**Hand-over after the visit to the grounds contractor**

They look after banks, ponds and housing estates with their own crews, and want a four-wheel-drive, battery-electric rotary mower steered by radio, so that nobody has to walk on a wet slope. They repair everything in their own workshop. A dead machine costs them a crew's day, so faults must be found and mended with hand tools.

What they need:

- 400 mm cut, adjustable without tools from 35 to 45 mm at least.
- 24 V, like the rest of their fleet, with 1,500 W of rated motor power.
- Two hours of ordinary lawn on one charge, at 3 km/h or more.
- Work on banks up to 20 degrees. It must stay put there after a stop, a lost signal or a flat battery.
- Turn round on a path 1.2 m wide.
- Pass a garden gate 800 mm clear. Stow in a van bay 750 mm long and 400 mm high.
- No more than 115 kg, for the van's ramp.
- Steering from 50 m away.
- Mower safety to ISO 5395. The blade must stand within 3 s of a stop.
- A failed machine gets winched up the bank by rope, wheels locked or not.
- People lean on its top when loading: allow 400 N at the rear.
- Rain, wet clippings, and a rinse with a garden hose each evening.

Volume is 300 a year. They will pay about 5,000 euros a machine, and they compare spares prices too.

We build it in our own sheet-metal and welding shop. At this volume there is no money for moulds or press tools, and our deburring drum takes nothing longer than 300 mm.

# The design

**What the bank asks for**

I take 102 kg, so 1,001 N. On 20 degrees the pull down the bank is 1,001 × sin 20 = 342 N. Grass adds about a tenth of the weight on the wheels, 94 N, which makes 436 N to climb. Winching with locked wheels at a friction of 0.7 takes 1,001 × (0.34 + 0.7 × 0.94), about 1 kN.

**Design decisions**

1. **Turning on a 1.2 m path: skid steering.** A steered wheel of this size, with its tyre's shoulder 120 mm from the axle and 34 from the middle, sweeps 120 sin 40 + 34 cos 40 = 103 mm inward at 40 degrees. That is 28 mm into the deck, and it still needs a turning circle. With fixed wheels and two sides at different speeds, the tyres' corners stay within a circle of about 0.95 m. Spinning on grass at a friction of 0.7 takes 1,001 × 0.7 × 0.178 / (4 × 0.315) × 0.13 = 13 N m a wheel.

2. **Four equal gearmotors.** One 250 W motor a side with a chain would need 436 × 0.13 / 2 = 28 N m against a rated 25. With four, the worst case is a rear wheel with the nose uphill. The rear axle then carries about 76%, so each wheel needs 22 N m. Peak is 58 N m. All four corners use one spare part. 75 rpm on a 260 mm tyre gives 3.7 km/h. The outer shaft bearing, a 6005, sees 290 N × 66 / 27 = 0.7 kN at rest, a small part of its rating.

3. **Staying put: spring-applied brakes.** A worm gear would hold by itself, but at 50% efficiency the motor's 0.8 N m through 40:1 gives only 16 N m. I keep spur gears and buy each motor with a 1 N m brake on its armature. It sets whenever its current goes: after a stop, a lost signal or with a flat battery. The worst armature needs 342 × 0.76 × 0.13 / 2 / 40 = 0.42 N m.

4. **A deck that is also the chassis.** A separate frame of 40 mm tube would raise the mower from 359 to 399 mm, against a limit of 400. So a folded 4 mm S235 deck carries everything, with 5 mm skirts welded to its sides. A 6 mm doubler stiffens it under the cutter's guides. A deck 10 mm thick throughout would add another 10 kg. The motors sit 31 mm above their wheel axes. On the axis, a 101 mm barrel would reach 19.5 mm below the deck's top.

5. **Cutting height: move the cutter.** Moving the wheels instead means shifting four gearmotors, each held by four bolts, and the height must change without tools. The cutter motor rides on an 8 mm S355 carriage, with two ball bushings on 16 mm columns. An M12 screw with a knob lifts its 80 N. The thread's lead angle of 3 degrees locks it, and a spring washer adds friction against vibration. The range is 35 to 50 mm in 8.6 turns. An electric actuator would cost more and need mending.

6. **A blade that may hit a stone.** The 500 W motor drives it directly: 500 / 314 = 1.6 N m at 3,000 rpm. The bar is 3 mm 42CrMo4, hardened, on a C45 adapter. Two 3 mm brass pins at a radius of 22 mm shear at 2 × 7.07 × 225 × 0.022 = 70 N m, so a strike should cost two pins and not a motor.

7. **Keeping feet out.** Combs stand across the deck ahead of the blade and behind it, 10 mm clear of its circle. Their teeth end 32 mm above the ground, 3 under the lowest cut, with gaps of 10 to 20 mm. Grass passes and a shoe doesn't.

8. **Batteries: lead, and apart.** Lithium is lighter, but the price doesn't carry it unless the buyer pays more for the full two hours, and 115 kg leaves room for 25 kg of lead. One 12 V block stands behind the cutter and the other lies on a tray over the front. With both at the rear, the centre of mass would move back 12.5 × 297 / 102 = 36 mm, and the rear axle's share would rise from 58% to 68%.

9. **A cover the workshop can beat straight.** A moulded cover needs a mould that 300 a year won't pay for. The shell is 1.5 mm DC01, folded and welded. Under its rear half, 25 mm square posts and rails take the 400 N push: 200 N × 244 mm on each post gives 40 MPa.

10. **Electrics reached from outside.** Controllers, contactor and relays sit in a steel bay across the tail, behind a gasketed lid. The lid comes 120 mm off with its leads still connected. Motors, lamp, stop button and receiver have keyed plugs. The battery feed is 16 mm². Each front motor's cable runs along the deck under a clamp, with its brake's wires in the same sheath. The stop button opens the contactor and the brake relays without the processor. The relays short the wheel motors and lay the cutter on a resistor, and then the wheel brakes set. The antenna stands outside the steel.

**Making, at 300 a year**

- Deck, skirts, shell, bay, hatch: laser cut, with folds where needed. No flange on the deck is under 16 mm, the shortest that lies across the die.
- Posts, rails, bridge, feet, shell brackets: sawn stock; the last three are drilled in jigs.
- Tabs and tenons set the skirts for welding. The column holes are reamed after it.
- Meshes: perforated on the turret, under 30% open so that they stay flat.
- Spacers, adapter, columns, screw and knob: turned.
- Flap, mats and gasket: cut on steel-rule dies.
- Nose plate, intake rings, tow lugs and blade washer go through the drum. Longer or thinner sheet is brushed by hand.
- Bought: gearmotors with brakes, wheels, cutter motor, batteries, controllers, switches, bushings, lamp.

**Assembly**

1. Weld the chassis, ream, coat.
2. Fit columns and carriage. Slide on the bushings, fit the bridge, then tighten the bushings.
3. Bolt on the gearmotors, then the battery box.
4. Wire and test the bay on the bench, slide it on from the rear, and bolt it from below.
5. Strap in and connect the batteries.
6. Lower the shell, fit its six screws, plug it in, and screw the hinges on through it with four more. Fit hatch and rear flap.
7. Fit the wheels, then adapter and blade last.

**Check against the brief**

The bigger batteries named here are not in the model below yet; it isn't released before the buyer has answered both questions, nor, if they will pay, before the batteries are drawn.

| Target | Verdict |
|---|---|
| 400 mm cut, 35 to 45 mm high | met: 400, 35 to 50 |
| 24 V, 1,500 W | met: 4 × 250 + 500 |
| 3 km/h | met: 3.7 at rated speed |
| Two hours | missed by estimate: 18 A for mowing, 1.2 A for the brakes and 1.4 A for controls and lamp give 40 / 20.6 = 1.9 h on the nominal capacity, and lead gives less at this rate; two hours take 2 × 20.6 = 41 Ah, so lithium blocks of 50 Ah, whose price, size, charger, lasting and peak current have to be worked out; I ask the buyer whether they will pay for them |
| Drive and hold on 20 degrees | torque suffices; the tyres need a grip of 0.36 to hold, to be tested on wet grass; missed for driving straight over the sharp top edge of such a bank with the cut under 41, which ends at 16 at the lowest cut. The skirts end at 32 mm, as at 25 they would touch a sharp top edge from 17 degrees and a sharp foot from 18, and the lowest cut is 35, so that the blade stays 3 above their lower edge: such an edge stands 130 + 178 tan 10 − 130 / cos 10 = 29 mm up between the wheels, and at the foot the skirts reach 98 sin 20 + 98 cos 20 = 126 mm toward the bank, the tyres 130. The 3 and 4 mm left are for tyres without load, so both crossings are to be tested at full weight on soft turf. The blade bolt, 11 mm under the cut, clears the edge only from 41, so I ask the buyer whether crews can set 45 there |
| 1.2 m path | met: 0.95 |
| Gate and van bay | met: 720 wide, 669 long, 359 high with the antenna parked |
| 115 kg | met: 102 |
| Blade stands in 3 s | to be tested; estimate 2.5 |
| ISO 5395, 50 m radio, rain, wet clippings, hose | to be tested |
| Winching, 1 kN | tow lugs and pin bear it, at under 50 and 55 MPa of S235's 235 even 30 degrees off line; the deck plate under them to be tested |
| 400 N on the top | the posts bear it at 40 MPa, against a yield of 235; the deck plate under them, shell and hatch to be tested |
| Faults found and mended with hand tools | screws, nuts and plugs hold motors, batteries, controllers and blade; fault finding and repair times to be tried in a workshop |
| 5,000 euros, spares prices | not costed, which both must be before release; lead batteries, hand-set height and folded steel serve it, lithium would add to it |

**Weak spots, accepted unless called open**

- At the sharp foot of a bank steeper than 24 degrees, the skirts' front ends touch the ground, whichever way the mower drives. The tail clears 26.
- The skirts touch a sharp crest of about 22 degrees, and at the lowest cut the blade bolt touches one of about 16. The bolt's miss I don't accept: it stays open until the buyer has answered on the 45 mm setting.
- The wheels run outside the cut, so 160 mm stays uncut along a wall.
- Rolling a dead mower means turning in two set screws on each of four brakes, and unplugging the four wheel motors, which the relays short.
- The front battery comes out only with the shell off.
- Clamping friction adds to the shear pins' 70 N m; the real slip torque is to be tested. This too is still open: the blade bolt's preload has to be set and its friction worked out first.

design.py (build123d, millimetres) builds the pieces and their assembly, and ends with product, the parts list, where each made piece names the folder of its shop programs. Its other words: bodies: what moves as one, the first standing still; joins: how the copies of a body hold; joints: a tree, each at 0 in the pose drawn; holds_by: the pair that keeps a setting, or hand, or load; stops: copies that meet at the end of a range; couples: gears, screws, belts and cables; rolls: how it runs on the floor; cables: drawn only; order: each copy with the way it comes from, and how far; show: about six seconds of the product at work; along: threaded on before the wire is fixed; yearly: how many are made in a year; spec: the ratings, loads, sizes and flows of such a product; turn: leaves its place by turning; drives: what moves each axis; tools: tool points with their payload; unit: two parts of one bought reducer or screw. Part 1 of 4:

FILE: design.py
"""Four-wheel-drive remote-controlled rotary mower: 24 V, 400 mm cut, skid steered. It faces -y."""

import math
from functools import cache

from build123d import *


# Wheels
WIDTH, WHEELBASE = 720, 356
TYRE_D, TYRE_W, TREAD_PITCHES, TREAD_DEPTH = 260, 90, 12, 7
RIM_D, RIM_W, BEAD_D, RIM_T = 120, 72, 101.6, 1.5  # 4 inch bead seat
AXLE_Z, AXLE_Y, WHEEL_X = TYRE_D / 2, WHEELBASE / 2, (WIDTH - TYRE_W) / 2
HUB_D, HUB_L, HUB_IN = 32, 34, 19
VALVE_R = 31
BEAD_HALF, TUBE_SKIN = 31, 1.2
SHAFT_D, KEY_W, KEY_TOP = 20, 6, 12.5  # DIN 6885 key 6 x 6
KEYWAY_TOP, KEYWAY_W = 12.8, 6.03
SPACER_D, SPACER_L, SPACER_T = 64, 7, 3
SPACER_LIP, SPACER_WALL, SPACER_BORE = 5, 2, 20.2
WHEEL_WASHER_D, WHEEL_WASHER_T, WHEEL_WASHER_BORE, WHEEL_WASHER_EDGE = 38, 4, 12.5, 1.5

# Gearmotors; lengths run outward from the skirt
MOTOR_D, MOTOR_RISE, BARREL_FROM = 101, 31, -47
BARREL_TO, FLANGE_D, FLANGE_TO = 3, 106, 14
CASE_R, CASE_TO, COVER_TO = 46, 29, 34
CASE_WALL, COVER_RIM_TO, TOP_SCREW_R = 3.5, 31, 56  # the cover and its screw heads stay over 4.5 from the tyre
NOSE_R, NOSE_TO, SHOULDER_TO = 28, 47, 49
CASE_SCREW_R, CASE_SCREW_ANGLES = 51, (8, 172, -45, 225)
CASE_LOBE_X, CASE_LOBE_UP, CASE_LOBE_R = 19, 39.5, 23
STAGE_1, STAGE_2 = (0.75, 9, 60), (1.25, 10, 60)  # module, pinion, wheel
FIRST_FROM, FIRST_TO, POCKET_D, POCKET_TO = 4, 11, 47, 11.5  # the first stage lies in a pocket of the flange
JOURNAL_BEARING, JOURNAL_TO, JOURNAL_BOSS_D = (17, 26, 5), 18, 30  # 6803 on the countershaft: the second pinion passes through its bore
STUB_BEARING, STUB_BOSS_D, STUB_BOSS_H = (8, 19, 6), 23, 2.5  # 698 on the countershaft's end, in a boss behind the wheel
OUTPUT_BEARING, OUTPUT_FROM = (12, 28, 8), 5  # 6001 on the output shaft's inner end: it takes the wheel's inward thrust
RING_LEDGE, RING_RELIEF = 1.2, 0.5  # each shoulder meets one ring of these bearings only
FIELD_POLES, POLE_ARC = 4, 65  # wheel and cutter motors alike
ROTOR_BEARING, ROTOR_BEARING_FROM = (10, 22, 6), -4  # 6900: the first pinion passes through its bore
SHIELD_T, SHIELD_BOSS_D, SHIELD_BORE = 2.5, 28, 18
EAR_Y, EAR_DROP, FOOT_SCREWS = 20, 59, (-40, -24)
FOOT_W, FOOT_TAP = 20, 13
BRAKE_D, BRAKE_L, BRAKE_FROM = 56, 18, -64  # a flat holding brake, sunk between the fins of the motor's cap
BRAKE_PILOT_D, BRAKE_PILOT_L, BRAKE_PLATE_T = 28, 5, 3  # the cap's bearing boss centres it
BRAKE_PCD, BRAKE_SCREWS, RELEASE_SCREWS = 49, range(45, 360, 90), (0, 180)
DISC_D, DISC_T, DISC_GAP, DISC_HUB_D, DISC_HUB_L = 42, 3, 0.1, 16, 8
TAIL_D, TAIL_FLATS, TAIL_PLAY = 8, 6, 0.04  # the armature's rear end, on whose two flats the brake's disc floats

# Deck and frame
DECK_W, DECK_Z, DECK_T = 480, 99, 4
DECK_FRONT, REAR_Y = -292, 334
SKIRT_T, SKIRT_H, SKIRT_FRONT, SKIRT_RAKE = 5, 67, -286, 10
SKIRT_HEEL_Y = 240  # from here the skirt rises to the rear lip, so that the tail clears a bank of 26 degrees
DECK_TAB_L, TENON_L, TENON_H, TENON_PLAY = 30, 4, 20, 0.2  # tabs and tenons set the skirts square and to height for welding
LIP_H = 16  # the shortest flange that lies across the die
REAR_LIP_H, FLAP_SCREW_Z, FLAP_SCREW_X = 36, 73, (-210, -100, 0, 100, 210)
FLAP_W, FLAP_H, FLAP_T, FLAP_TOP = 464, 64, 2, 14
STRIP_L, STRIP_H, STRIP_T, WASHER_T = 454, 20, 8, 1.6  # ISO 7089 washers in the flap stop its squeeze at 20%
CROSS_BAR_Y, CROSS_BAR_H, CROSS_BAR_T = 213, 40, 6
TEETH, TOOTH_PITCH, TOOTH_ROOT, TOOTH_TIP = 15, 30, 20, 10
TOOTH_BELOW = 3  # ISO 5395: the guard ends this far under the lowest cut
DOUBLER_W, DOUBLER_L, DOUBLER_T = 400, 220, 6
DOUBLER_R, DOUBLER_PLAY, DECK_HOLE, DRAIN_D = 25, 3, 73, 6
TUBE, TUBE_WALL, TUBE_R = 25, 2, 3
POST_DEPTH, POST_X, POST_Y, POST_LEAN = 50, 103, -151, 10
REAR_POST_X, REAR_POST_Y, RAIL_OVER = 221, 262, 2
ROOF_RAIL_X, ROOF_RAIL_FRONT, ROOF_SCREW_Y = 165, 90, 72  # carry the roof's front edge
ROOF_PAD_W, ROOF_PAD_L = 19, 84
TOW_X, TOW_T, TOW_FRONT, TOW_L = 16, 5, -182, 64
TOW_H, TOW_RAKE, TOW_WEB_Y = 62, 9, -163
TOW_R, TOW_PIN_D, TOW_PIN_Y = 12, 12, 41
TOW_PIN_Z, TOW_PIN_OUT, TOW_WEB_H = 45, 4, 35
RUN_X, RUN_D, CLAMP_SCREW_X, CLAMP_EAR_T = 112, 7, 11, 4  # the front motors' cables along the deck
CONNECTOR_FRONT, CONNECTOR_REAR, CONNECTOR_TAB = (170, -122), (133, 70), 15

# Shell
SHELL_T, MESH_T, SEAM, ROOT_GAP = 1.5, 1, 0.3, 0.5
ROOF_Z, ROOF_FRONT, ROOF_REAR, REAR_SLOPE = 343, 33, 278, 45
STEP_ANGLE, STEP_H, BONNET_ANGLE = 53, 48, 2
CORNER_Y, NOSE_Y, NOSE_W = -228, -328, 186
SIDE_H, SIDE_FRONT, SIDE_REAR, SIDE_RAKE = 70, 36, 266, 10
LEG_W, LEG_Z, STRIP_END, STRIP_RAKE = 58, 101, 15, 4
OPENING_W, OPENING_FRONT, OPENING_REAR, OPENING_R = 300, 50, 246, 15
ARCH_W, ARCH_Z = 362, 278
DUCT = ((72, 26), (52, 228))  # half width and distance down the bonnet
CARRIER_W, CARRIER_T, CARRIER_SLOPE_L = 310, 5, 35
CARRIER_TAB_X, CARRIER_TAB_Y, CARRIER_EAR_X = 120, 228, 105
LUG_X, LUG_W, LEG_SCREW_X = 50, 30, 210
LUG_T, LUG_SCREW_Z, LUG_END = 3, 203, 11
LUG_FLARE, BRACKET_T, BRACKET_H = 5, 15, 28
LUG_WASHER_D, LUG_WASHER_T = 17, 3  # DIN 7349: bridges the lugs' slots and the legs' wide holes
WEDGE_W, WEDGE_TIP_W, WEDGE_REAR, WEDGE_MESH_L = 186, 114, 31, 310
FLANK_TIP = 16  # the side vents end this far short of the wedge's point
VENT_W, VENT_TIP_W, VENT_FROM = 80, 40, 152
VENT_L, MESH_LAP = 110, 6
NOSE_H, NOSE_TILT, NOSE_FOOT_W, NOSE_CORNER = 75, 18, 178, 10
LAMP_W, LAMP_H, LAMP_DOWN, LAMP_PLAY = 144, 40, 42, 0.5
LAMP_DEPTH, LAMP_SCREW_X, LAMP_SCREW_BACK = 44, 48, 30
SHELF_W, CLIP_X, CLIP_Y, CLIP_RISE = 140, 229, (-140, -30, 150), 4  # the lamp's lead runs in three clips
RING_L, RING_H, RING_DEPTH, RING_TILT = 172, 66, 35, 5
RING_DOWN, RING_OUT, RING_PROUD, CHEEK_BACK = 2.5, 3, 2, 5
CHEEK_INNER_Z, CHEEK_OUTER_Z, CHEEK_LAP = 8, 19, 2
FINE_HOLE, FINE_PITCH, COARSE_HOLE, COARSE_PITCH = 2, 4.5, 2.5, 4.5  # under 30% open, so that the meshes stay flat

# Hatch
HATCH_W, HATCH_FRONT, HATCH_REAR = 352, 44, 277
HATCH_Z, HATCH_BEVEL, HATCH_EDGE = 352.5, 45, 11
LOUVRES, LOUVRE_Y, LOUVRE_PITCH, LOUVRE_W = 5, 68, 43, 96
LOUVRE_STEP, LOUVRE_L, LOUVRE_ANGLE = 42, 20, 20
GRIP_W, GRIP_L = 80, 34  # fingers hook under the first louvre through this slot
TRIANGLE_X, TRIANGLE_Y, TRIANGLE_W = 163, 71, 84
TRIANGLE_L, TRIANGLE_LAP = 190, 4
HINGE_X, HINGE_W, HINGE_R, HINGE_T = 130, 42, 5, 2
HINGE_LEAF, HINGE_SCREW, HINGE_SCREW_X, HATCH_OPEN = 26, 18, 13, 105
HINGE_BORE, HINGE_PLAY = 5.1, 0.5
STAY_X, STAY_R, STAY_W, STAY_HOOK = 126, 63, 11, 12
FRAME_T, FRAME_BAR, FRAME_FRONT, FRAME_REAR = 5, 13, 50, 276
MAGNET_Y, MAGNET_D = 54, 15  # ferrite, about 7 N each, so that the hatch opens with 25 N

# Cutter and its lift
CUT_D, CUT_Z, CUT_LOW, CUT_HIGH = 400, 40, 35, 50
BLADE_T, BLADE_WAIST, BLADE_EDGE, BLADE_EDGE_FROM = 3, 44, 28, 100
BLADE_WAIST_TO, BLADE_BEVEL, BLADE_LAND = 88, 30, 0.3
WING_FROM, WING_AT, WING_L = 116, 8, 20
WING_ANGLE, WING_R = 25, 8
RELIEF_R, RELIEF_L, BLADE_BLEND = 3, 12, 15  # the wings' reliefs and all inside corners are round, so that no crack starts in the hardened bar
DRIVE_PIN_D, DRIVE_PIN_L, DRIVE_PIN_X = 3, 16, 22  # brass: the pair shears at 70 N m, a quarter of what the shaft bears
BLADE_WASHER_D, BLADE_WASHER_T = 56, 4
ADAPTER_D, ADAPTER_L, ADAPTER_FLANGE_D, ADAPTER_FLANGE_T = 32, 58, 60, 10
CUTTER_D, CUTTER_H, CUTTER_SPIGOT = 107, 130, 50
CUTTER_PCD, CUTTER_LEAD = 92, (12, 28)
CUTTER_LEDGE_D = 42  # the ledge under the 6005 meets its outer ring only
CARRIAGE_T, CARRIAGE_W, CARRIAGE_NOSE_W, CARRIAGE_FRONT = 8, 194, 88, -52
CARRIAGE_KNEE, CARRIAGE_REAR, CARRIAGE_R = 48, 91, 14
GUARD_D, GUARD_WALL, GUARD_L = 70, 3, 55
COLUMN_X, LIFT_Y, COLUMN_D = 70, 68, 16
COLUMN_TAP, COLUMN_DRILL, COLUMN_PLAY, COLUMN_WASHER_T = 20, 25, 2, 4
SPIGOT_BORE, SPIGOT_D, SPIGOT_LEAD_IN = 12, 11.97, 0.5  # the columns stand in reamed holes in deck and bridge
BUSH_D, BUSH_L, BUSH_FLANGE_D = 28, 70, 48  # LMF16L ball bushing
BUSH_FLANGE_T, BUSH_PCD, BUSH_SINK = 6, 38, 4.4
BRIDGE_L, BRIDGE_W, BRIDGE_T, BRIDGE_BORE = 168, 20, 15, 12.3
LIFT_D, LIFT_PITCH, LIFT_THREAD, LIFT_FOOT_D = 12, 1.75, 62, 8
LIFT_FOOT_L, LIFT_L, LIFT_PIN_D, CENTRE_DEPTH = 9, 200, 4, 2.5
LIFT_NUT_L, LIFT_NUT_W, LIFT_NUT_H = 46, 18, 18
LIFT_NUT_R, LIFT_NUT_SCREW_X = 4, 16
COLLAR_D, COLLAR_L, SLIP_BORE, COLLAR_SCREWS = 24, 14, 12.05, (45, 135)
WAVE_BORE, WAVE_D, WAVE_T, THRUST_T = 12.5, 20, 0.5, 1.6
WAVE_GAP, WAVE_PRESS = 1.5, 0.2  # 2.2 high when free, it presses with 70 N; the collar is set on the bench by a gauge from the screw's foot
KNOB_D, KNOB_T, KNOB_L = 44, 14, 28
SCALE_X, SCALE_H, SCALE_T, SCALE_FOOT = 46, 74, 1.5, 33
SCALE_SCREW_X, TICK_STEP, TICK_L, TICK_W = (20, 34), 5, (8, 14), 0.3
POINTER_AT, POINTER_L = (41, 53.5), 160

# Batteries: one stands under the hatch and one lies on the front posts, so that the weight falls between the axles
BATTERY_L, BATTERY_W, BATTERY_H = 222, 106, 171  # sold within 2 of each size, which box, tray and pads take up
BATTERY_LID_H, BATTERY_STEP, HANDLE_WELL, HANDLE_BAR = 20, 1, (100, 70, 28), (18, 6)
TERMINAL_X, TERMINAL_Y, TERMINAL_H = 88, 35, 3
FUSE_STUDS = ((0, 26), (-20, 26))  # main and charging
BOX_W, BOX_L, BOX_Y, BOX_T = 229, 114, 153, 3
BOX_END_H, BOX_SIDE_H, BOX_NECK_W = 90, 80, 54
BOX_STUD_X, BOX_STUD_Y = 90, 32
TRAY_L, TRAY_Y, TRAY_Z, TRAY_CORNER = 181, -144, 170, 25
TRAY_WALL_W, TRAY_WALL_H, TRAY_SIDE_L, TRAY_TAB_X = 136, 50, 110, (35, 70)
MAT_W, MAT_L, MAT_T = 214, 98, 2
STRAP_Y, STRAP_W, STRAP_T, STRAP_SCREW_X = 175, 40, 3, 133
STRAP_SPAN, STRAP_DROP, STRAP_END = 225, 25, 144
PAD_X, PAD_W, PAD_L, PAD_T, PAD_SQUEEZE = 80, 50, 36, 6, 2

# Electrical bay: it stands across the tail with its lid to the rear; places in it are as seen from there
BAY_W, BAY_L, BAY_H, BAY_Y = 300, 142, 110, 215
BAY_T, BAY_FLANGE, BAY_CORNER = 2, 17, 16
BAY_FOOT, BAY_FOOT_L, BAY_FOOT_X, BAY_SCREW_PITCH = 18, 90, 120, 60
LID_SCREW_OUT, LID_SCREW_X, LID_SCREW_Y, LID_NUT_D = 10, (-95, 0, 95), (-45, 45), 7.1
GASKET_T, GASKET_SQUEEZE = 3, 1  # the lid lands on its nuts
GLAND_X, GLAND_Y = 133, (-50, -17, 17, 50)
PLATE_W, PLATE_L, PLATE_T, PLATE_STUDS = 236, 133, 5, ((-108, -58), (108, -58), (-34, 58), (34, 58))
DRIVER_AT, DRIVER_SCREW_X, DRIVER_SCREW_Y = (0, -34), 47, 24
CUTTER_DRIVER_AT, CUTTER_DRIVER_SCREW_X = (-80, 40), 32
BLOCK_AT, BLOCK_SCREW_X = (0, 11), 36
FUSE_AT, FUSE_SCREW_X = (32, 38), 25
CONTACTOR_AT, CONTACTOR_SCREW_X, CONTACTOR_H = (86, 2), 27, 45
RELAYS_AT, RELAY_SCREW_X = ((86, -36), (-86, -36), (-86, -3)), 25  # right wheels, left wheels, cutter
RESISTOR_AT, RESISTOR_SCREW_X, RESISTOR_H = (-20, 38), 15, 12  # SOT-227 case
UNIT_FLANGE_T, UNIT_H = 3.5, 26
BOARD_W, BOARD_L, BOARD_T = 104, 62, 1.6
BOARD_HOLE, STANDOFF_H = 4.3, 40  # the board stands over the drive controller, on the spacers that hold it
BOARD_PLUGS = {"lamp": (-35, 25), "radio": (-20, 25), "stop": (-2, 25), "drive": (13, 25), "supply": (32, 25),
               "cutter": (-35, -25), "relays": (-22, -25), "meter": (-4, -25), "start": (10, -25), "coil": (31, -25)}

# Controls: on the bay's lid, on its top wall under the hatch, and on the shell's rear slope
PANEL_HOLE, UNIT_DEPTH = 22.5, 34  # 22 mm units
SOCKET_AT, METER_AT, START_AT = ((x, 30) for x in (-105, 0, 105))
START_LOOP, METER_LOOP = ((135, -59), (135, 6)), ((70, -25), (70, 6))  # the lid's leads lie in loops, so that it comes 120 off the bay
MINUS_LOOP, PLUS_LOOP_Y, PLUS_LOOP_Z = ((-35, -58), (-75, -58)), -10, (96, 56)  # the charging socket's two leads
ISOLATOR_AT, ISOLATOR_HOLE, ISOLATOR_SCREW, ISOLATOR_STUD = (68, 26), 31, 27, 9
LAMP_SOCKET_AT, LOOM_AT, STOP_SOCKET_AT = ((x, 45) for x in (-100, -72, -44))
STOP_AT, RECEIVER_AT = (0, 50), (-205, 55)
RECEIVER_SCREW_X, ANTENNA_HOLE, ANTENNA_L, ANTENNA_FOOT = 14, 7, 130, 10

CLEAR = {4: 4.5, 5: 5.5, 6: 6.6, 8: 9, 10: 10.5, 12: 13, 16: 16.3}  # clearance holes
CLINCH = {4: (5.4, 7.9, 2), 6: (8.7, 11, 4)}  # self-clinching nuts: shank, body, height
PITCH = {4: 0.7, 5: 0.8, 6: 1, 8: 1.25, 10: 1.5, 12: 1.75}
SIDES = (-1, 1)
UP = (Align.CENTER, Align.CENTER, Align.MIN)
DOWN = (Align.CENTER, Align.CENTER, Align.MAX)


def sin(angle):
    return math.sin(math.radians(angle))


def cos(angle):
    return math.cos(math.radians(angle))


def tan(angle):
    return math.tan(math.radians(angle))


# Sizes that follow from those above
HALF = DECK_W / 2
REAR_Z = ROOF_Z - (REAR_Y - ROOF_REAR) * tan(REAR_SLOPE)
KINK_Y, KINK_Z = ROOF_FRONT - STEP_H / tan(STEP_ANGLE), ROOF_Z - STEP_H
RAIL_Z = ROOF_Z - SHELL_T - CARRIER_T - TUBE / 2
POST_L = (TRAY_Z - DECK_Z) / cos(POST_LEAN)
REAR_POST_L, RAIL_L = RAIL_Z - TUBE / 2 - DECK_Z, 2 * (REAR_POST_X + RAIL_OVER) + TUBE
ROOF_RAIL_L = REAR_POST_Y - TUBE / 2 - ROOF_RAIL_FRONT
BOX_STUDS = [(a * BOX_STUD_X, BOX_Y + b * BOX_STUD_Y) for a in SIDES for b in SIDES]
DOUBLER_Z = DECK_Z - DECK_T - DOUBLER_T
TOW_PIN_L = 2 * (TOW_X + TOW_T + TOW_PIN_OUT)
RISE, FALL = CUT_HIGH - CUT_Z, CUT_Z - CUT_LOW
CARRIAGE_Z = DECK_Z + 6 + FALL  # the heads of the cutter's screws are its lower stop
CUTTER_Z, ADAPTER_Z = CARRIAGE_Z + CARRIAGE_T, CUT_Z + BLADE_T
COLUMN_L = CUTTER_Z + BUSH_L + RISE - DECK_Z
FOOT_SPIGOT, TOP_SPIGOT = DECK_T + DOUBLER_T - 1, BRIDGE_T - 1
COLUMNS = [(s * COLUMN_X, LIFT_Y) for s in SIDES]
BRIDGE_Z, LIFT_Z = DECK_Z + COLUMN_L, DECK_Z + THRUST_T
COLLAR_Z, KNOB_Z = BRIDGE_Z - WAVE_GAP - COLLAR_L, LIFT_Z + LIFT_L - KNOB_L
LIFT_PIN_Z = LIFT_L - (KNOB_L + KNOB_T) / 2
BLADE_TIP = math.sqrt((CUT_D / 2) ** 2 - BLADE_EDGE**2)
TICKS = [(CARRIAGE_Z + POINTER_L + cut - CUT_Z - BRIDGE_Z - BRIDGE_T, TICK_L[k % 2]) for k, cut in enumerate(range(CUT_LOW, CUT_HIGH + 1, TICK_STEP))]
BATTERY_Z, LYING_Z = DECK_Z + BOX_T + MAT_T, TRAY_Z + BOX_T + MAT_T + BATTERY_W / 2 - BATTERY_STEP
STRAP_Z, FRONT_STRAP_Z = (top + PAD_T - PAD_SQUEEZE for top in (BATTERY_Z + BATTERY_H, LYING_Z + BATTERY_W / 2 - BATTERY_STEP))
LUG_Y = TRAY_Y - TRAY_L / 2 - BRACKET_T
BAY_Z = DECK_Z + BAY_FOOT + BAY_L / 2
BAY_SCREWS = [(s * BAY_FOOT_X, BAY_Y + (BAY_H + t * BAY_SCREW_PITCH) / 2) for s in SIDES for t in SIDES]
PLATE_Z, LID_Z = BAY_T + PLATE_T, BAY_H + GASKET_T - GASKET_SQUEEZE  # from the bay's floor
BOARD_Z = PLATE_Z + UNIT_FLANGE_T + STANDOFF_H
BOARD_HOLES = [(a * DRIVER_SCREW_X, b * DRIVER_SCREW_Y) for a in SIDES for b in SIDES]
UNIT_SCREWS = [(x + s * span, y) for (x, y), span in ((CUTTER_DRIVER_AT, CUTTER_DRIVER_SCREW_X), (BLOCK_AT, BLOCK_SCREW_X), (FUSE_AT, FUSE_SCREW_X),
    (CONTACTOR_AT, CONTACTOR_SCREW_X), *((place, RELAY_SCREW_X) for place in RELAYS_AT)) for s in SIDES]
STANDOFFS = [(DRIVER_AT[0] + u, DRIVER_AT[1] + v) for u, v in BOARD_HOLES]
RESISTOR_SCREWS = [(RESISTOR_AT[0] + s * RESISTOR_SCREW_X, RESISTOR_AT[1]) for s in SIDES]
PLATE_SCREWS = UNIT_SCREWS + RESISTOR_SCREWS + STANDOFFS
LID_HOLES = [(x, s * (BAY_L / 2 + LID_SCREW_OUT)) for x in LID_SCREW_X for s in SIDES] + [(s * (BAY_W / 2 + LID_SCREW_OUT), y) for y in LID_SCREW_Y for s in SIDES]
GLANDS = [(s * GLAND_X, y) for s in SIDES for y in GLAND_Y]
CONNECTOR_SCREWS = [(s * (x + CONNECTOR_TAB), y) for x, y in (CONNECTOR_FRONT, CONNECTOR_REAR) for s in SIDES]
CLAMP_SCREWS = [(s * RUN_X + t * CLAMP_SCREW_X, 0) for s in SIDES for t in SIDES]
DECK_SCREWS = CONNECTOR_SCREWS + CLAMP_SCREWS
BUSH_SCREWS = [(s * COLUMN_X + BUSH_PCD / 2 * cos(a), LIFT_Y + BUSH_PCD / 2 * sin(a)) for s in SIDES for a in range(45, 360, 90)]
CUTTER_SCREWS = [(CUTTER_PCD / 2 * cos(a), CUTTER_PCD / 2 * sin(a)) for a in range(45, 360, 90)]
NUT_SCREWS = [(s * LIFT_NUT_SCREW_X, LIFT_Y) for s in SIDES]
HINGE_Z = HATCH_Z - SHELL_T - FRAME_T - HINGE_R
HINGE_Y = ROOF_REAR + (HINGE_R - (HINGE_Z - ROOF_Z) * cos(REAR_SLOPE)) / sin(REAR_SLOPE)
HINGE_DOWN = (HINGE_Y - ROOF_REAR) * cos(REAR_SLOPE) - (HINGE_Z - ROOF_Z) * sin(REAR_SLOPE) + HINGE_SCREW
HINGE_SCREWS = [s * HINGE_X + t * HINGE_SCREW_X for s in SIDES for t in SIDES]
ROOF_SCREWS, ROOF_PAD_Y = [(s * ROOF_RAIL_X, ROOF_SCREW_Y) for s in SIDES], MAGNET_Y - ROOF_PAD_W / 2 + ROOF_PAD_L / 2
CARRIER_REAR, CARRIER_DOWN = (size - SHELL_T * tan(REAR_SLOPE / 2) for size in (ROOF_REAR, HINGE_DOWN))
CARRIER_SCREWS = [(x, CARRIER_REAR + CARRIER_DOWN * cos(REAR_SLOPE), -CARRIER_DOWN * sin(REAR_SLOPE)) for x in HINGE_SCREWS]
ISOLATOR_SCREWS, RECEIVER_SCREWS = ([(x + s * span, y) for s in SIDES] for (x, y), span in ((ISOLATOR_AT, ISOLATOR_SCREW), (RECEIVER_AT, RECEIVER_SCREW_X)))
FIRST_RATIO, SECOND_RATIO = STAGE_1[2] / STAGE_1[1], STAGE_2[2] / STAGE_2[1]
FIRST_SPAN, SECOND_SPAN = (m * (a + b) / 2 for m, a, b in (STAGE_1, STAGE_2))
COUNTER_UP = (SECOND_SPAN**2 - FIRST_SPAN**2 + MOTOR_RISE**2) / (2 * MOTOR_RISE)
COUNTER_AT = (math.sqrt(SECOND_SPAN**2 - COUNTER_UP**2), COUNTER_UP)
JOURNAL_FROM, POLE_ANGLES = JOURNAL_TO - JOURNAL_BEARING[2], range(0, 360, 360 // FIELD_POLES)
BRAKE_TO, PILOT_TO = BRAKE_FROM - BRAKE_L, BRAKE_FROM - BRAKE_PILOT_L
DISC_FROM = BRAKE_TO + BRAKE_PLATE_T + DISC_GAP
FOOT_DROP = AXLE_Z - DECK_Z
WHEEL_OUT = WHEEL_X - HALF
HUB_TO = WHEEL_OUT - HUB_IN + HUB_L


def bonnet_z(y):
    """Height of the bonnet's skin at y."""
    return KINK_Z - (KINK_Y - y) * tan(BONNET_ANGLE)


BONNET_UNDER = SHELL_T / cos(BONNET_ANGLE)
WEDGE_Z = ROOF_Z - (ROOF_FRONT - WEDGE_REAR) * tan(STEP_ANGLE)
WEDGE_L = math.hypot(WEDGE_REAR - NOSE_Y, WEDGE_Z - bonnet_z(NOSE_Y))
FLANK_L = math.hypot(WEDGE_REAR - NOSE_Y, (WEDGE_W - WEDGE_TIP_W) / 2)
LUG_H = bonnet_z(LUG_Y - LUG_T) - BONNET_UNDER - LUG_SCREW_Z
NOSE_TOP_Y = NOSE_Y + 2
SHELF_L = (LUG_Y - LUG_T - NOSE_TOP_Y - (LAMP_DOWN + LAMP_H / 2 + LUG_T) * sin(NOSE_TILT)) / cos(NOSE_TILT)


# Sketch and sheet-metal features
def outline(corners, plane=Plane.XY, radius=0):
    """A polygon on a plane, with rounded corners if a radius is given."""
    with BuildSketch(plane) as sketch:
        Polygon(*anticlockwise(corners), align=None)
        if radius:
            fillet(sketch.vertices(), radius)
    return sketch.sketch


def anticlockwise(corners):
    corners = list(corners)
    area = sum(a[0] * b[1] - b[0] * a[1] for a, b in zip(corners, corners[1:] + corners[:1]))
    return corners if area > 0 else corners[::-1]


def both_sides(corners):
    """The right half of an outline and its mirror image."""
    return [*corners, *((-x, y) for x, y in reversed(corners))]


def discs(d, centres, plane=Plane.XY):
    with BuildSketch(plane) as sketch:
        with Locations(*centres):
            Circle(d / 2)
    return sketch.sketch


def pierce(d, centres, t, plane=Plane.XY):
    """Round holes through a sheet that lies on the plane."""
    extrude(discs(d, centres, plane), t, mode=Mode.SUBTRACT)


def turn(profile, mode=Mode.ADD, at=(0, 0)):
    """Revolves a profile of (radius, z) corners about an upright axis."""
    revolve(outline(profile, Plane.XZ.shift_origin((at[0], 0, 0)).offset(-at[1])), Axis((*at, 0), (0, 0, 1)), mode=mode)


def facing(plane, angle):
    """The same plane with its y axis turned by the angle."""
    return Plane(plane.origin, plane.x_dir.rotate(Axis((0, 0, 0), plane.z_dir), angle), plane.z_dir)


def setback(angle, t, r):
    """From the sharp corner of a fold's z = 0 faces to where its radius begins."""
    return (r + t if angle > 0 else r) * tan(abs(angle) / 2)


def fold(plane, y, x0, x1, angle, t, r):
    """Bends the sheet on the plane at y, from x0 to x1, toward its +z side if the angle is positive. Gives the flange's plane, with its origin on the sharp corner."""
    start = y - setback(angle, t, r)
    section = Face(Wire.make_polygon([plane.from_local_coords((x, start, z)) for x, z in ((x0, 0), (x1, 0), (x1, t), (x0, t))]))
    hinge = Axis(plane.from_local_coords((0, start, r + t if angle > 0 else -r)), plane.x_dir * math.copysign(1, angle))
    revolve(section, hinge, abs(angle))
    return Plane(plane.from_local_coords((0, y, 0)), plane.x_dir, plane.z_dir.rotate(Axis((0, 0, 0), plane.x_dir), angle))


def panel(plane, x0, x1, y0, y1, t):
    """A plain rectangle of sheet."""
    extrude(outline([(x0, y0), (x1, y0), (x1, y1), (x0, y1)], plane), t)


def inside(corners, margin):
    """Tells whether a point lies inside a convex outline by the margin."""
    corners = anticlockwise(corners)
    sides = list(zip(corners, corners[1:] + corners[:1]))
    return lambda x, y: all((b[0] - a[0]) * (y - a[1]) - (b[1] - a[1]) * (x - a[0]) >= margin * math.dist(a, b) for a, b in sides)


def hole_rows(corners, d, pitch, web):
    """Rows of holes at 60 degrees that fill a convex outline."""
    fits, rise, (xs, ys) = inside(corners, d / 2 + web), round(pitch * sin(60), 1), zip(*corners)
    rows = [[((i + j % 2 / 2) * pitch, j * rise) for i in range(int(min(xs) / pitch) - 1, int(max(xs) / pitch) + 2)]
            for j in range(int(min(ys) / rise) - 1, int(max(ys) / rise) + 2)]
    return [kept for row in rows if (kept := [p for p in row if fits(*p)])]


def perforated(blank, d, rows):
    """The blank's face with its rows of holes."""
    holes = [Wire.make_circle(d / 2, Plane((x, y, 0))) for row in rows for x, y in row]
    return Face(blank.faces()[0].outer_wire(), holes)


SKIN = Plane((0, 0, 0), (1, 0, 0), (0, 0, -1))  # a top face with the metal under it; its y points to the nose


# Deck and frame
def make_deck():
    t, half = DECK_T, HALF - SKIRT_T
    back = setback(90, t, t)
    with BuildPart() as deck:
        panel(SKIN, -half, half, back - REAR_Y, -DECK_FRONT - back, t)
        panel(fold(SKIN, -DECK_FRONT, -half, half, 90, t, t), -half, half, back, LIP_H, t)
        lip = fold(facing(SKIN, 180), REAR_Y, -half, half, 90, t, t)
        panel(lip, -half, half, back, REAR_LIP_H, t)
        pierce(CLEAR[6], [(x, DECK_Z - FLAP_SCREW_Z) for x in FLAP_SCREW_X], t, lip)
        under = Plane.XY.offset(-t)
        for axle in (-AXLE_Y, AXLE_Y):  # tabs that lie in the skirts' notches
            panel(under, -HALF, HALF, axle - DECK_TAB_L / 2, axle + DECK_TAB_L / 2, t)
        cutter_holes(under, t)
        for column in COLUMNS:
            lead_in(column, -1)
        pierce(CLEAR[8], [(s * (HALF + x), a * AXLE_Y) for s in SIDES for a in SIDES for x in FOOT_SCREWS], t, under)
        pierce(DRAIN_D, [(s * x, y) for s in SIDES for x, y in ((POST_X, POST_Y), (REAR_POST_X, REAR_POST_Y))], t, under)  # vents for the posts
        pierce(CLEAR[6], BOX_STUDS + BAY_SCREWS, t, under)
        pierce(4, DECK_SCREWS, t, under)  # M4
    return deck.part


def make_skirt():
    with BuildPart() as skirt:
        with BuildSketch() as side:
            Polygon((SKIRT_FRONT, 0), (SKIRT_FRONT + SKIRT_RAKE, -SKIRT_H), (SKIRT_HEEL_Y, -SKIRT_H), (REAR_Y, -REAR_LIP_H), (REAR_Y, 0), align=None)
            fillet(side.vertices().group_by(Axis.X)[-1], 2 * DECK_T)
            with Locations(*[(s * AXLE_Y, 0) for s in SIDES]):
                Rectangle(DECK_TAB_L + TENON_PLAY, 2 * DECK_T, mode=Mode.SUBTRACT)
            with Locations(*[(s * CROSS_BAR_Y, -DECK_T - CROSS_BAR_H / 2) for s in SIDES]):
                Rectangle(CROSS_BAR_T + TENON_PLAY, TENON_H + TENON_PLAY, mode=Mode.SUBTRACT)
        extrude(amount=SKIRT_T)
        pierce(CLEAR[8], [(a * AXLE_Y + b * EAR_Y, AXLE_Z - EAR_DROP - DECK_Z) for a in SIDES for b in SIDES], SKIRT_T)
    return skirt.part


def cutter_holes(plane, t, play=0):
    """Holes for the guard tube, the columns and the foot of the lift screw"""
    pierce(DECK_HOLE + play, [(0, 0)], t, plane)
    pierce(SPIGOT_BORE, COLUMNS, t, plane)  # reamed after welding
    pierce(LIFT_FOOT_D + 0.5 + play, [(0, LIFT_Y)], t, plane)


def lead_in(centre, way):
    """Countersinks a column's hole from the face at z = 0"""
    r = SPIGOT_BORE / 2 + SPIGOT_LEAD_IN
    turn([(0, 0), (r, 0), (r - 1, way), (0, way)], Mode.SUBTRACT, centre)


def make_doubler():
    with BuildPart() as doubler:
        with BuildSketch():
            RectangleRounded(DOUBLER_W, DOUBLER_L, DOUBLER_R)
        extrude(amount=DOUBLER_T)
        cutter_holes(Plane.XY, DOUBLER_T, DOUBLER_PLAY)
        pierce(CLEAR[8], CLAMP_SCREWS + CONNECTOR_SCREWS[2:], DOUBLER_T)
    return doubler.part


def make_cross_bar():
    """Stiffens the deck. Its teeth reach under the blade: grass passes between them, a shoe doesn't."""
    half, tip = HALF - SKIRT_T, CUT_LOW - TOOTH_BELOW - (DECK_Z - DECK_T)
    with BuildPart() as bar:
        with BuildSketch():
            with Locations((0, -CROSS_BAR_H / 2)):
                Rectangle(2 * half, CROSS_BAR_H)
                Rectangle(2 * (half + TENON_L), TENON_H)
            with GridLocations(TOOTH_PITCH, 0, TEETH, 1):
                Polygon(*both_sides([(TOOTH_TIP / 2, tip), (TOOTH_ROOT / 2, -CROSS_BAR_H)]), align=None)
        extrude(amount=CROSS_BAR_T)
    return bar.part


def tube_section(w, h, plane=Plane.XY):
    with BuildSketch(plane) as section:
        RectangleRounded(w, h, TUBE_R)
        RectangleRounded(w - 2 * TUBE_WALL, h - 2 * TUBE_WALL, TUBE_R - TUBE_WALL, mode=Mode.SUBTRACT)
    return section.sketch


def make_front_post():  # the beads at the feet of posts and lugs are left to the welder
    with BuildPart() as post:
        extrude(tube_section(TUBE, POST_DEPTH, Plane.XY.offset(-TUBE)), POST_L + 2 * TUBE)
        for z, keep in ((0, Keep.TOP), (POST_L, Keep.BOTTOM)):
            split(bisect_by=Plane((0, 0, z), z_dir=(0, sin(POST_LEAN), cos(POST_LEAN))), keep=keep)
    return post.part


def make_rear_post():
    with BuildPart() as post:
        extrude(tube_section(TUBE, TUBE), REAR_POST_L)
    return post.part


def make_rear_rail():
    with BuildPart() as rail:
        extrude(tube_section(TUBE, TUBE, Plane.YZ), RAIL_L / 2, both=True)
    return rail.part


def make_roof_rail():
    with BuildPart() as rail:
        extrude(tube_section(TUBE, TUBE, Plane.XZ), ROOF_RAIL_L)
    return rail.part


def make_roof_pad():
    """Lies on the roof rail's end, under the hatch's magnet, and takes the roof screw."""
    with BuildPart() as pad:
        with BuildSketch():
            RectangleRounded(ROOF_PAD_W, ROOF_PAD_L, 4)
        extrude(amount=CARRIER_T)
        pierce(5, [(0, ROOF_SCREW_Y - ROOF_PAD_Y)], CARRIER_T)  # M5
    return pad.part


def make_roof_carrier():
    """Lies on the rear rail; two ears under the shell's rear slope take the hinge screws, and two tabs stop the hatch's stays."""
    t, w, rail = CARRIER_T, CARRIER_W / 2, REAR_POST_Y - TUBE / 2
    back, top, tip = setback(REAR_SLOPE, t, t), facing(SKIN, 180), CARRIER_TAB_Y
    with BuildPart() as carrier:
        edge = [(CARRIER_TAB_X - 2 * t, rail), (CARRIER_TAB_X, tip), (w, tip), (w, CARRIER_REAR - back)]
        extrude(outline(both_sides(edge), top), t)
        for s in SIDES:
            slope = fold(top, CARRIER_REAR, s * CARRIER_EAR_X, s * w, REAR_SLOPE, t, t)
            panel(slope, s * CARRIER_EAR_X, s * w, back, CARRIER_SLOPE_L, t)
        pierce(4, [(x, CARRIER_DOWN) for x in HINGE_SCREWS], t, slope)  # M4
    return carrier.part


def make_tow_lug():
    with BuildPart() as lug:
        with BuildSketch() as side:
            Polygon((0, 0), (TOW_L, 0), (TOW_L - TOW_RAKE, TOW_H), (TOW_RAKE, TOW_H), align=None)
            fillet(side.vertices().group_by(Axis.Y)[-1], TOW_R)
            with Locations((TOW_PIN_Y, TOW_PIN_Z)):
                Circle(TOW_PIN_D / 2 + 0.15, mode=Mode.SUBTRACT)
        extrude(amount=TOW_T)
    return lug.part


def make_tow_web():
    with BuildPart() as web:
        Box(2 * TOW_X, TOW_WEB_H, TOW_T, align=(Align.CENTER, Align.MIN, Align.MIN))
    return web.part


def make_tow_pin():
    with BuildPart() as pin:
        Cylinder(TOW_PIN_D / 2, TOW_PIN_L)
    return pin.part


def make_rear_flap():
    with BuildPart() as flap:
        extrude(outline(both_sides([(FLAP_W / 2, FLAP_TOP - FLAP_H), (FLAP_W / 2, FLAP_TOP)]), radius=5), FLAP_T)
        pierce(13, [(x, 0) for x in FLAP_SCREW_X], FLAP_T)
    return flap.part


def make_flap_strip():
    with BuildPart() as strip:
        Box(STRIP_L, STRIP_H, STRIP_T, align=UP)
        pierce(6, [(x, 0) for x in FLAP_SCREW_X], STRIP_T)  # M6
    return strip.part

# Shell
def make_shell():
    """Roof, step, bonnet, rear slope and rear wall in one blank, with the side flanges folded down and their mitres welded."""
    t = SHELL_T
    side, rear, step_in = setback(90, t, t), setback(REAR_SLOPE, t, t), setback(STEP_ANGLE, t, t)
    kink_angle, wall_angle = BONNET_ANGLE - STEP_ANGLE, 90 - REAR_SLOPE
    kink, wall_in = setback(kink_angle, t, t), setback(wall_angle, t, t)
    flat, wide = HALF - side, HALF - t - ROOT_GAP
    step_l, slope_l = STEP_H / sin(STEP_ANGLE), (REAR_Y - ROOF_REAR) / cos(REAR_SLOPE)
    corner_l, nose_l = ((KINK_Y - y) / cos(BONNET_ANGLE) for y in (CORNER_Y, NOSE_Y))
    notch = SIDE_H + REAR_Y - LEG_W - SIDE_REAR
    on_slope = lambda y, down: ((y - ROOF_REAR) * cos(REAR_SLOPE) + down * sin(REAR_SLOPE), down * cos(REAR_SLOPE) - (y - ROOF_REAR) * sin(REAR_SLOPE))
    with BuildPart() as shell:
        panel(SKIN, -flat, flat, rear - ROOF_REAR, -ROOF_FRONT - step_in, t)
        extrude(outline(both_sides([(OPENING_W / 2, -OPENING_REAR), (OPENING_W / 2, -OPENING_FRONT)]), SKIN, OPENING_R), t, mode=Mode.SUBTRACT)
        pierce(CLEAR[6], ROOF_SCREWS, t, facing(SKIN, 180))  # wide for M5, to allow for the welded frame

        step = fold(SKIN, -ROOF_FRONT, -flat, flat, STEP_ANGLE, t, t)
        extrude(outline(both_sides([(flat, step_in), (flat, 3 * side), (wide, 4 * side), (wide, step_l - kink)]), step), t)
        bonnet = fold(step, step_l, -wide, wide, kink_angle, t, t)
        extrude(outline(both_sides([(wide, kink), (HALF, 2 * side), (HALF, corner_l), (NOSE_W / 2, nose_l)]), bonnet), t)
        extrude(outline(both_sides(DUCT), bonnet, OPENING_R), t, mode=Mode.SUBTRACT)

        slope = fold(facing(SKIN, 180), ROOF_REAR, -flat, flat, REAR_SLOPE, t, t)
        panel(slope, -flat, flat, rear, slope_l - wall_in, t)
        pierce(CLEAR[4], [(x, HINGE_DOWN) for x in HINGE_SCREWS] + RECEIVER_SCREWS, t, slope)
        pierce(PANEL_HOLE, [STOP_AT], t, slope)
        pierce(ANTENNA_HOLE, [RECEIVER_AT], t, slope)
        wall = fold(slope, slope_l, -flat, flat, wall_angle, t, t)
        leg_l, arch = REAR_Z - LEG_Z, REAR_Z - ARCH_Z
        extrude(outline(both_sides([(flat, wall_in), (flat, leg_l), (ARCH_W / 2, leg_l), (ARCH_W / 2, arch)]), wall), t)
        pierce(CLEAR[8], [(s * LEG_SCREW_X, REAR_Z - DECK_Z - BRACKET_H / 2) for s in SIDES], t, wall)  # wide for M6

        for s in SIDES:
            front, back = ROOF_FRONT + step_in, ROOF_REAR - rear - SEAM
            flange = fold(facing(SKIN, -90 * s), HALF, s * front, s * back, 90, t, t)
            cut = STEP_H + BONNET_UNDER
            edge = [(back, side), (SIDE_REAR - ROOT_GAP, SIDE_H), (SIDE_FRONT, SIDE_H), (SIDE_FRONT - SIDE_RAKE, cut),
                    (KINK_Y + side, cut), (KINK_Y + side, STEP_H - side * tan(STEP_ANGLE)), (ROOF_FRONT - 2 * side / tan(STEP_ANGLE), 2 * side), (front, side)]
            extrude(outline([(s * y, z) for y, z in edge], flange), t)

            upper, lower = rear + SEAM, slope_l - wall_in - SEAM
            gusset = fold(facing(slope, -90 * s), HALF, -s * upper, -s * lower, 90, t, t)
            edge = [(upper, side), (lower, side), on_slope(REAR_Y - LEG_W, notch - ROOT_GAP), on_slope(SIDE_REAR, SIDE_H)]
            extrude(outline([(-s * y, z) for y, z in edge], gusset), t)

            leg = fold(facing(wall, -90 * s), HALF, -s * (wall_in + SEAM), -s * leg_l, 90, t, t)
            edge = [(wall_in + SEAM, side), (leg_l, side), (leg_l, LEG_W), (notch - ROOF_Z + REAR_Z, LEG_W)]
            extrude(outline([(-s * y, z) for y, z in edge], leg), t)
    return shell.part


def strip_outline():
    top = lambda y: bonnet_z(y) - BONNET_UNDER - (ROOF_Z - SIDE_H)
    return [(SIDE_FRONT, 0), (SIDE_FRONT - SIDE_RAKE, top(KINK_Y)), (KINK_Y, top(KINK_Y)), (CORNER_Y, top(CORNER_Y)), (CORNER_Y + STRIP_RAKE, top(CORNER_Y) - STRIP_END)]


def strip_rows():
    return hole_rows(strip_outline(), FINE_HOLE, FINE_PITCH, 1.2)


def make_edge_strip():
    with BuildPart() as strip:
        extrude(perforated(outline(strip_outline()), FINE_HOLE, strip_rows()), MESH_T, dir=(0, 0, 1))
    return strip.part


def vent_outline(grow=0):
    return both_sides([(VENT_W / 2 + grow, VENT_FROM - grow), (VENT_TIP_W / 2 + grow, VENT_FROM + VENT_L + grow)])


def make_wedge():
    with BuildPart() as wedge:
        extrude(outline(both_sides([(WEDGE_W / 2, 0), (WEDGE_TIP_W / 2, WEDGE_L)])), SHELL_T)
        extrude(outline(vent_outline()), SHELL_T, mode=Mode.SUBTRACT)
    return wedge.part


def vent_rows():
    return hole_rows(vent_outline(), FINE_HOLE, FINE_PITCH, -0.5)


def make_bonnet_vent():
    with BuildPart() as vent:
        extrude(perforated(outline(vent_outline(MESH_LAP)), FINE_HOLE, vent_rows()), MESH_T, dir=(0, 0, 1))
    return vent.part


def flank_outline():
    """The triangle between wedge, step and bonnet."""
    along, gap = FLANK_L / (WEDGE_REAR - NOSE_Y), 0.1
    drop, tip = WEDGE_Z - bonnet_z(NOSE_Y), FLANK_L - FLANK_TIP
    top = lambda u: -drop * u / FLANK_L - gap / 2
    low = lambda u: bonnet_z(WEDGE_REAR - u / along) - WEDGE_Z + gap / 2
    knee = (WEDGE_REAR - KINK_Y) * along + gap
    return [(2, top(2)), (2, -2 * tan(STEP_ANGLE) + 3 * gap), (knee - 1, low(knee) + tan(STEP_ANGLE)), (knee + 1, low(knee + 1)), (tip, low(tip)), (tip, top(tip))]


def flank_rows():
    rear, _, _, knee, _, tip = flank_outline()
    return hole_rows([rear, (knee[0], knee[1] + 6), (WEDGE_MESH_L, tip[1] * WEDGE_MESH_L / tip[0])], COARSE_HOLE, COARSE_PITCH, 1.2)


def make_wedge_vent():
    with BuildPart() as vent:
        extrude(perforated(outline(flank_outline()), COARSE_HOLE, flank_rows()), MESH_T, dir=(0, 0, 1))
    return vent.part


def make_nose_plate():
    with BuildPart() as plate:
        with BuildSketch() as face:
            Polygon(*both_sides([(NOSE_FOOT_W / 2, -NOSE_H), (NOSE_W / 2, 0)]), align=None)
            fillet(face.vertices().group_by(Axis.Y)[0], NOSE_CORNER)
            with Locations((0, -LAMP_DOWN)):
                RectangleRounded(LAMP_W + 2 * LAMP_PLAY, LAMP_H + 2 * LAMP_PLAY, 3, mode=Mode.SUBTRACT)
        extrude(amount=SHELL_T)
    return plate.part


def make_lamp_shelf():  # braces the nose plate against the shell's lugs
    with BuildPart() as shelf:
        Box(SHELF_W, SHELF_L, LUG_T, align=(Align.CENTER, Align.MIN, Align.MIN))
        pierce(CLEAR[5], [(s * LAMP_SCREW_X, LAMP_SCREW_BACK) for s in SIDES], LUG_T)
    return shelf.part


def make_cheek():
    """Fills the corners between the bonnet's edge and the intake ring."""
    top, inner, outer = RING_H / 2 + RING_DOWN - SEAM, -RING_L / 2 - CHEEK_LAP, RING_L / 2 - CHEEK_LAP
    with BuildPart() as cheek:
        with BuildSketch():
            Polygon((inner, CHEEK_INNER_Z), (0, CHEEK_INNER_Z), (0, CHEEK_OUTER_Z), (outer, CHEEK_OUTER_Z), (outer, top), (inner - CHEEK_LAP, top), align=None)
            SlotOverall(RING_L + SEAM, RING_H + SEAM, mode=Mode.SUBTRACT)
        extrude(amount=SHELL_T)
    return cheek.part


def make_intake_ring():
    """A strip rolled at both ends and butt welded at the top."""
    with BuildPart() as ring:
        with BuildSketch():
            SlotOverall(RING_L, RING_H)
            SlotOverall(RING_L - 2 * SHELL_T, RING_H - 2 * SHELL_T, mode=Mode.SUBTRACT)
            with Locations((0, RING_H / 2)):
                Rectangle(ROOT_GAP, 4 * SHELL_T, mode=Mode.SUBTRACT)
        extrude(amount=RING_DEPTH / 2, both=True)
    return ring.part


def screen_rows():
    straight, r = (RING_L - RING_H) / 2, RING_H / 2 - SHELL_T
    rim = [(s * (straight + r * cos(a)), s * r * sin(a)) for s in SIDES for a in range(-90, 91, 15)]
    return hole_rows(rim, COARSE_HOLE, COARSE_PITCH, 0)


def make_intake_screen():
    with BuildPart() as screen:
        with BuildSketch(mode=Mode.PRIVATE) as blank:
            SlotOverall(RING_L, RING_H)
        extrude(perforated(blank.sketch, COARSE_HOLE, screen_rows()), MESH_T, dir=(0, 0, 1))
    return screen.part


def make_shell_lug():
    with BuildPart() as lug:
        with BuildSketch() as face:
            Polygon(*both_sides([(LUG_W / 2, -LUG_END), (LUG_W / 2 + LUG_FLARE, LUG_H)]), align=None)
            fillet(face.vertices().group_by(Axis.Y)[0], 8)
            SlotOverall(CLEAR[6] + 3, CLEAR[6], rotation=90, mode=Mode.SUBTRACT)
        extrude(amount=LUG_T)
    return lug.part


def make_shell_bracket():
    """A tapped block for a lug at the front or a leg at the rear."""
    with BuildPart() as bracket:
        Box(LUG_W, BRACKET_H, BRACKET_T, align=UP)
        Hole(6 / 2)  # M6
    return bracket.part


# Hatch
def triangle(grow=0):
    """One mesh opening of the hatch, about its square corner."""
    return [(grow, -grow), (grow, TRIANGLE_L + grow), (-grow, TRIANGLE_L + grow), (-TRIANGLE_W - grow, grow),
            (-TRIANGLE_W - grow, -grow)] if grow else [(0, 0), (0, TRIANGLE_L), (-TRIANGLE_W, 0)]


def make_hatch():
    t = SHELL_T
    bevel, lift = setback(HATCH_BEVEL, t, t), setback(-LOUVRE_ANGLE, t, t)
    half, flare = HATCH_W / 2 - bevel, LOUVRE_STEP / 2 / LOUVRE_PITCH
    with BuildPart() as hatch:
        panel(SKIN, -half, half, -HATCH_REAR, -HATCH_FRONT - bevel, t)
        edge = fold(SKIN, -HATCH_FRONT, -half, half, HATCH_BEVEL, t, t)
        panel(edge, -half, half, bevel, HATCH_EDGE, t)
        for s in SIDES:
            ends = s * (HATCH_FRONT + bevel), s * HATCH_REAR
            panel(fold(facing(SKIN, -90 * s), HATCH_W / 2, *ends, HATCH_BEVEL, t, t), *ends, bevel, HATCH_EDGE, t)
            extrude(outline([(s * (TRIANGLE_X + x), -TRIANGLE_Y - y) for x, y in triangle()], SKIN), t, mode=Mode.SUBTRACT)
        rearward = facing(SKIN, 180)
        for k in range(LOUVRES):
            y, w = LOUVRE_Y + k * LOUVRE_PITCH, (LOUVRE_W + k * LOUVRE_STEP) / 2
            tip, root = w + flare * LOUVRE_L, y - lift
            slit = [(w, root), (w, root - t), (w + t, root - t), (tip + 2 * t, y + LOUVRE_L + t)]
            extrude(outline(both_sides(slit), rearward), t, mode=Mode.SUBTRACT)
            if k == 0:
                extrude(outline(both_sides([(GRIP_W / 2, y), (GRIP_W / 2, y + GRIP_L)]), rearward, 6), t, mode=Mode.SUBTRACT)
            blade = fold(rearward, y, -w, w, -LOUVRE_ANGLE, t, t)
            extrude(outline(both_sides([(w, lift), (tip, LOUVRE_L)]), blade), t)
    return hatch.part


def make_hatch_frame():
    """Stiffens the hatch between louvres and meshes, and carries the hinges."""
    edge = lambda y: TRIANGLE_X - TRIANGLE_W - 2 * TRIANGLE_LAP + (y - TRIANGLE_Y) * TRIANGLE_W / TRIANGLE_L
    with BuildPart() as frame:
        for bar, mode in ((0, Mode.ADD), (FRAME_BAR, Mode.SUBTRACT)):
            extrude(outline(both_sides([(edge(y) - bar, y) for y in (FRAME_FRONT + bar, FRAME_REAR - bar)]), radius=3), FRAME_T, mode=mode)
    return frame.part


def hatch_mesh_rows():
    return hole_rows(triangle(), FINE_HOLE, FINE_PITCH, -0.5)


def make_hatch_mesh():
    with BuildPart() as mesh:
        extrude(perforated(outline(triangle(TRIANGLE_LAP)), FINE_HOLE, hatch_mesh_rows()), MESH_T, dir=(0, 0, 1))
    return mesh.part


def make_hatch_stay():
    """An arm curved about the hinges, as it lies with the hatch open: its hook bears under the roof carrier's tab."""
    inner, outer, tip = STAY_R, STAY_R + STAY_W, STAY_R - STAY_HOOK
    stop = ROOF_Z - SHELL_T - CARRIER_T - HINGE_Z
    root = lambda r: Vector(-math.sqrt(r**2 - HINGE_R**2), HINGE_R).rotate(Axis.Z, -HATCH_OPEN)
    end = lambda r, down: Vector(-math.sqrt(r**2 - down**2), down)
    with BuildPart() as stay:
        with BuildSketch() as side:
            with BuildLine():
                Line(root(inner), root(outer))
                RadiusArc(root(outer), end(outer, stop - STAY_W), -outer)
                Polyline(end(outer, stop - STAY_W), (-tip, stop - 0.7 * STAY_W), (-tip, stop), end(inner, stop))
                RadiusArc(end(inner, stop), root(inner), inner)
            make_face()
            fillet(side.vertices().sort_by(Axis.Y)[:4], 2)
        extrude(amount=FRAME_T)
    return stay.part


def make_hinge_base():  # bought
    """The leaf on the rear slope, with its two knuckles, along X."""
    slope = Plane((0, 0, 0), (1, 0, 0), (0, sin(REAR_SLOPE), cos(REAR_SLOPE))).offset(-HINGE_R)
    gap = HINGE_W / 4 + HINGE_PLAY
    with BuildPart() as leaf:
        panel(slope, -HINGE_W / 2, HINGE_W / 2, HINGE_R + HINGE_PLAY, HINGE_LEAF, HINGE_T)
        for s in SIDES:
            panel(slope, s * gap, s * HINGE_W / 2, 0.5, HINGE_LEAF, HINGE_T)
            extrude(discs(2 * HINGE_R, [(0, 0)], Plane.YZ.offset(s * gap)), s * (HINGE_W / 2 - gap))
        extrude(discs(HINGE_BORE, [(0, 0)], Plane.YZ), HINGE_W, both=True, mode=Mode.SUBTRACT)
        pierce(CLEAR[4], [(s * HINGE_SCREW_X, HINGE_SCREW) for s in SIDES], HINGE_T, slope)
    return leaf.part


def make_hinge_leaf():  # bought
    """The leaf that is welded under the hatch."""
    with BuildPart() as leaf:
        with BuildSketch(Plane.YZ):
            Circle(HINGE_R - HINGE_PLAY)
            with Locations((0, HINGE_R)):
                Rectangle(HINGE_LEAF - 2, HINGE_T, align=(Align.MAX, Align.MAX))
            Circle(HINGE_BORE / 2, mode=Mode.SUBTRACT)
        extrude(amount=HINGE_W / 4, both=True)
    return leaf.part


# Cutter and its lift
def make_blade():
    t, waist = BLADE_T, BLADE_WAIST / 2
    back = setback(WING_ANGLE, t, WING_R)
    shoulder = (BLADE_WAIST_TO, -waist)
    root, ramp = ((x, WING_AT - back - RELIEF_R) for x in (WING_FROM, WING_FROM - RELIEF_L))
    end = [shoulder, (BLADE_EDGE_FROM, -BLADE_EDGE), (BLADE_TIP, -BLADE_EDGE), (BLADE_TIP, WING_AT - back),
           (WING_FROM, WING_AT - back), root, ramp, (BLADE_WAIST_TO, waist)]
    with BuildPart() as blade:
        with BuildSketch() as bar:
            Polygon(*end, *((-x, -y) for x, y in end), align=None)
            for (x, y), radius in ((root, RELIEF_R), (ramp, BLADE_BLEND), (shoulder, BLADE_BLEND)):
                fillet([bar.vertices().sort_by_distance((s * x, s * y, 0))[0] for s in SIDES], radius)
        extrude(amount=t)
        for s, angle in ((1, 0), (-1, 180)):
            wing = fold(facing(Plane.XY, angle), WING_AT, WING_FROM, BLADE_TIP, WING_ANGLE, t, WING_R)
            panel(wing, WING_FROM, BLADE_TIP, back, WING_L, t)
            bevel = [(-s * BLADE_EDGE, BLADE_LAND), (-s * BLADE_EDGE, t), (s * ((t - BLADE_LAND) / tan(BLADE_BEVEL) - BLADE_EDGE), t)]
            extrude(outline(bevel, Plane.YZ), s * CUT_D / 2, mode=Mode.SUBTRACT)
        pierce(CLEAR[10], [(0, 0)], t)
        pierce(DRIVE_PIN_D + 0.3, [(s * DRIVE_PIN_X, 0) for s in SIDES], t)
    return blade.part


def make_blade_washer():
    with BuildPart() as washer:
        Cylinder(BLADE_WASHER_D / 2, BLADE_WASHER_T, align=UP)
        Hole(CLEAR[10] / 2)
        pierce(CLEAR[4], [(s * DRIVE_PIN_X, 0) for s in SIDES], BLADE_WASHER_T)  # for the pins' tips
    return washer.part


def make_drive_pin():  # bought
    """A shear pin, driven in from above up to its head; its three grooves, which grip the hole, are left off"""
    r = DRIVE_PIN_D / 2 + 0.015
    with BuildPart() as pin:
        turn([(0, -DRIVE_PIN_L), (r - 0.4, -DRIVE_PIN_L), (r, 0.8 - DRIVE_PIN_L), (r, 0), (2.6, 0), (2.6, 1), (1.8, 1.8), (0, 1.8)])
    return pin.part


def make_blade_adapter():
    bore, body, flange = SHAFT_D / 2, ADAPTER_D / 2, ADAPTER_FLANGE_D / 2
    with BuildPart() as adapter:
        turn([(bore + 0.5, 0), (flange - 0.5, 0), (flange, 0.5), (flange, ADAPTER_FLANGE_T - 0.5),
              (flange - 0.5, ADAPTER_FLANGE_T), (body + 1, ADAPTER_FLANGE_T), (body, ADAPTER_FLANGE_T + 1),
              (body, ADAPTER_L - 1), (body - 1, ADAPTER_L), (bore + 0.5, ADAPTER_L), (bore, ADAPTER_L - 0.5), (bore, 0.5)])
        Box(KEYWAY_TOP, KEYWAY_W, ADAPTER_L, align=(Align.MIN, Align.CENTER, Align.MIN), mode=Mode.SUBTRACT)
        pierce(DRIVE_PIN_D, [(s * DRIVE_PIN_X, 0) for s in SIDES], ADAPTER_L)
    return adapter.part


def make_carriage():
    with BuildPart() as carriage:
        with BuildSketch() as plan:
            Polygon(*both_sides([(CARRIAGE_NOSE_W / 2, CARRIAGE_FRONT), (CARRIAGE_W / 2, CARRIAGE_KNEE), (CARRIAGE_W / 2, CARRIAGE_REAR)]), align=None)
            fillet(plan.vertices(), CARRIAGE_R)
        extrude(amount=CARRIAGE_T)
        pierce(CUTTER_SPIGOT + 0.4, [(0, 0)], CARRIAGE_T)
        pierce(CLEAR[6], CUTTER_SCREWS, CARRIAGE_T)
        pierce(COLUMN_D + COLUMN_PLAY, COLUMNS, CARRIAGE_T)  # the bushings find their places on the columns, and are screwed down last
        pierce(CLEAR[12], [(0, LIFT_Y)], CARRIAGE_T)
        pierce(4, BUSH_SCREWS, CARRIAGE_T)  # M4
        pierce(5, NUT_SCREWS, CARRIAGE_T)  # M5
        pierce(6, [POINTER_AT], CARRIAGE_T)  # M6
    return carriage.part


def make_guard_tube():
    with BuildPart() as tube:
        Cylinder(GUARD_D / 2, GUARD_L, align=UP)
        Hole(GUARD_D / 2 - GUARD_WALL)
    return tube.part
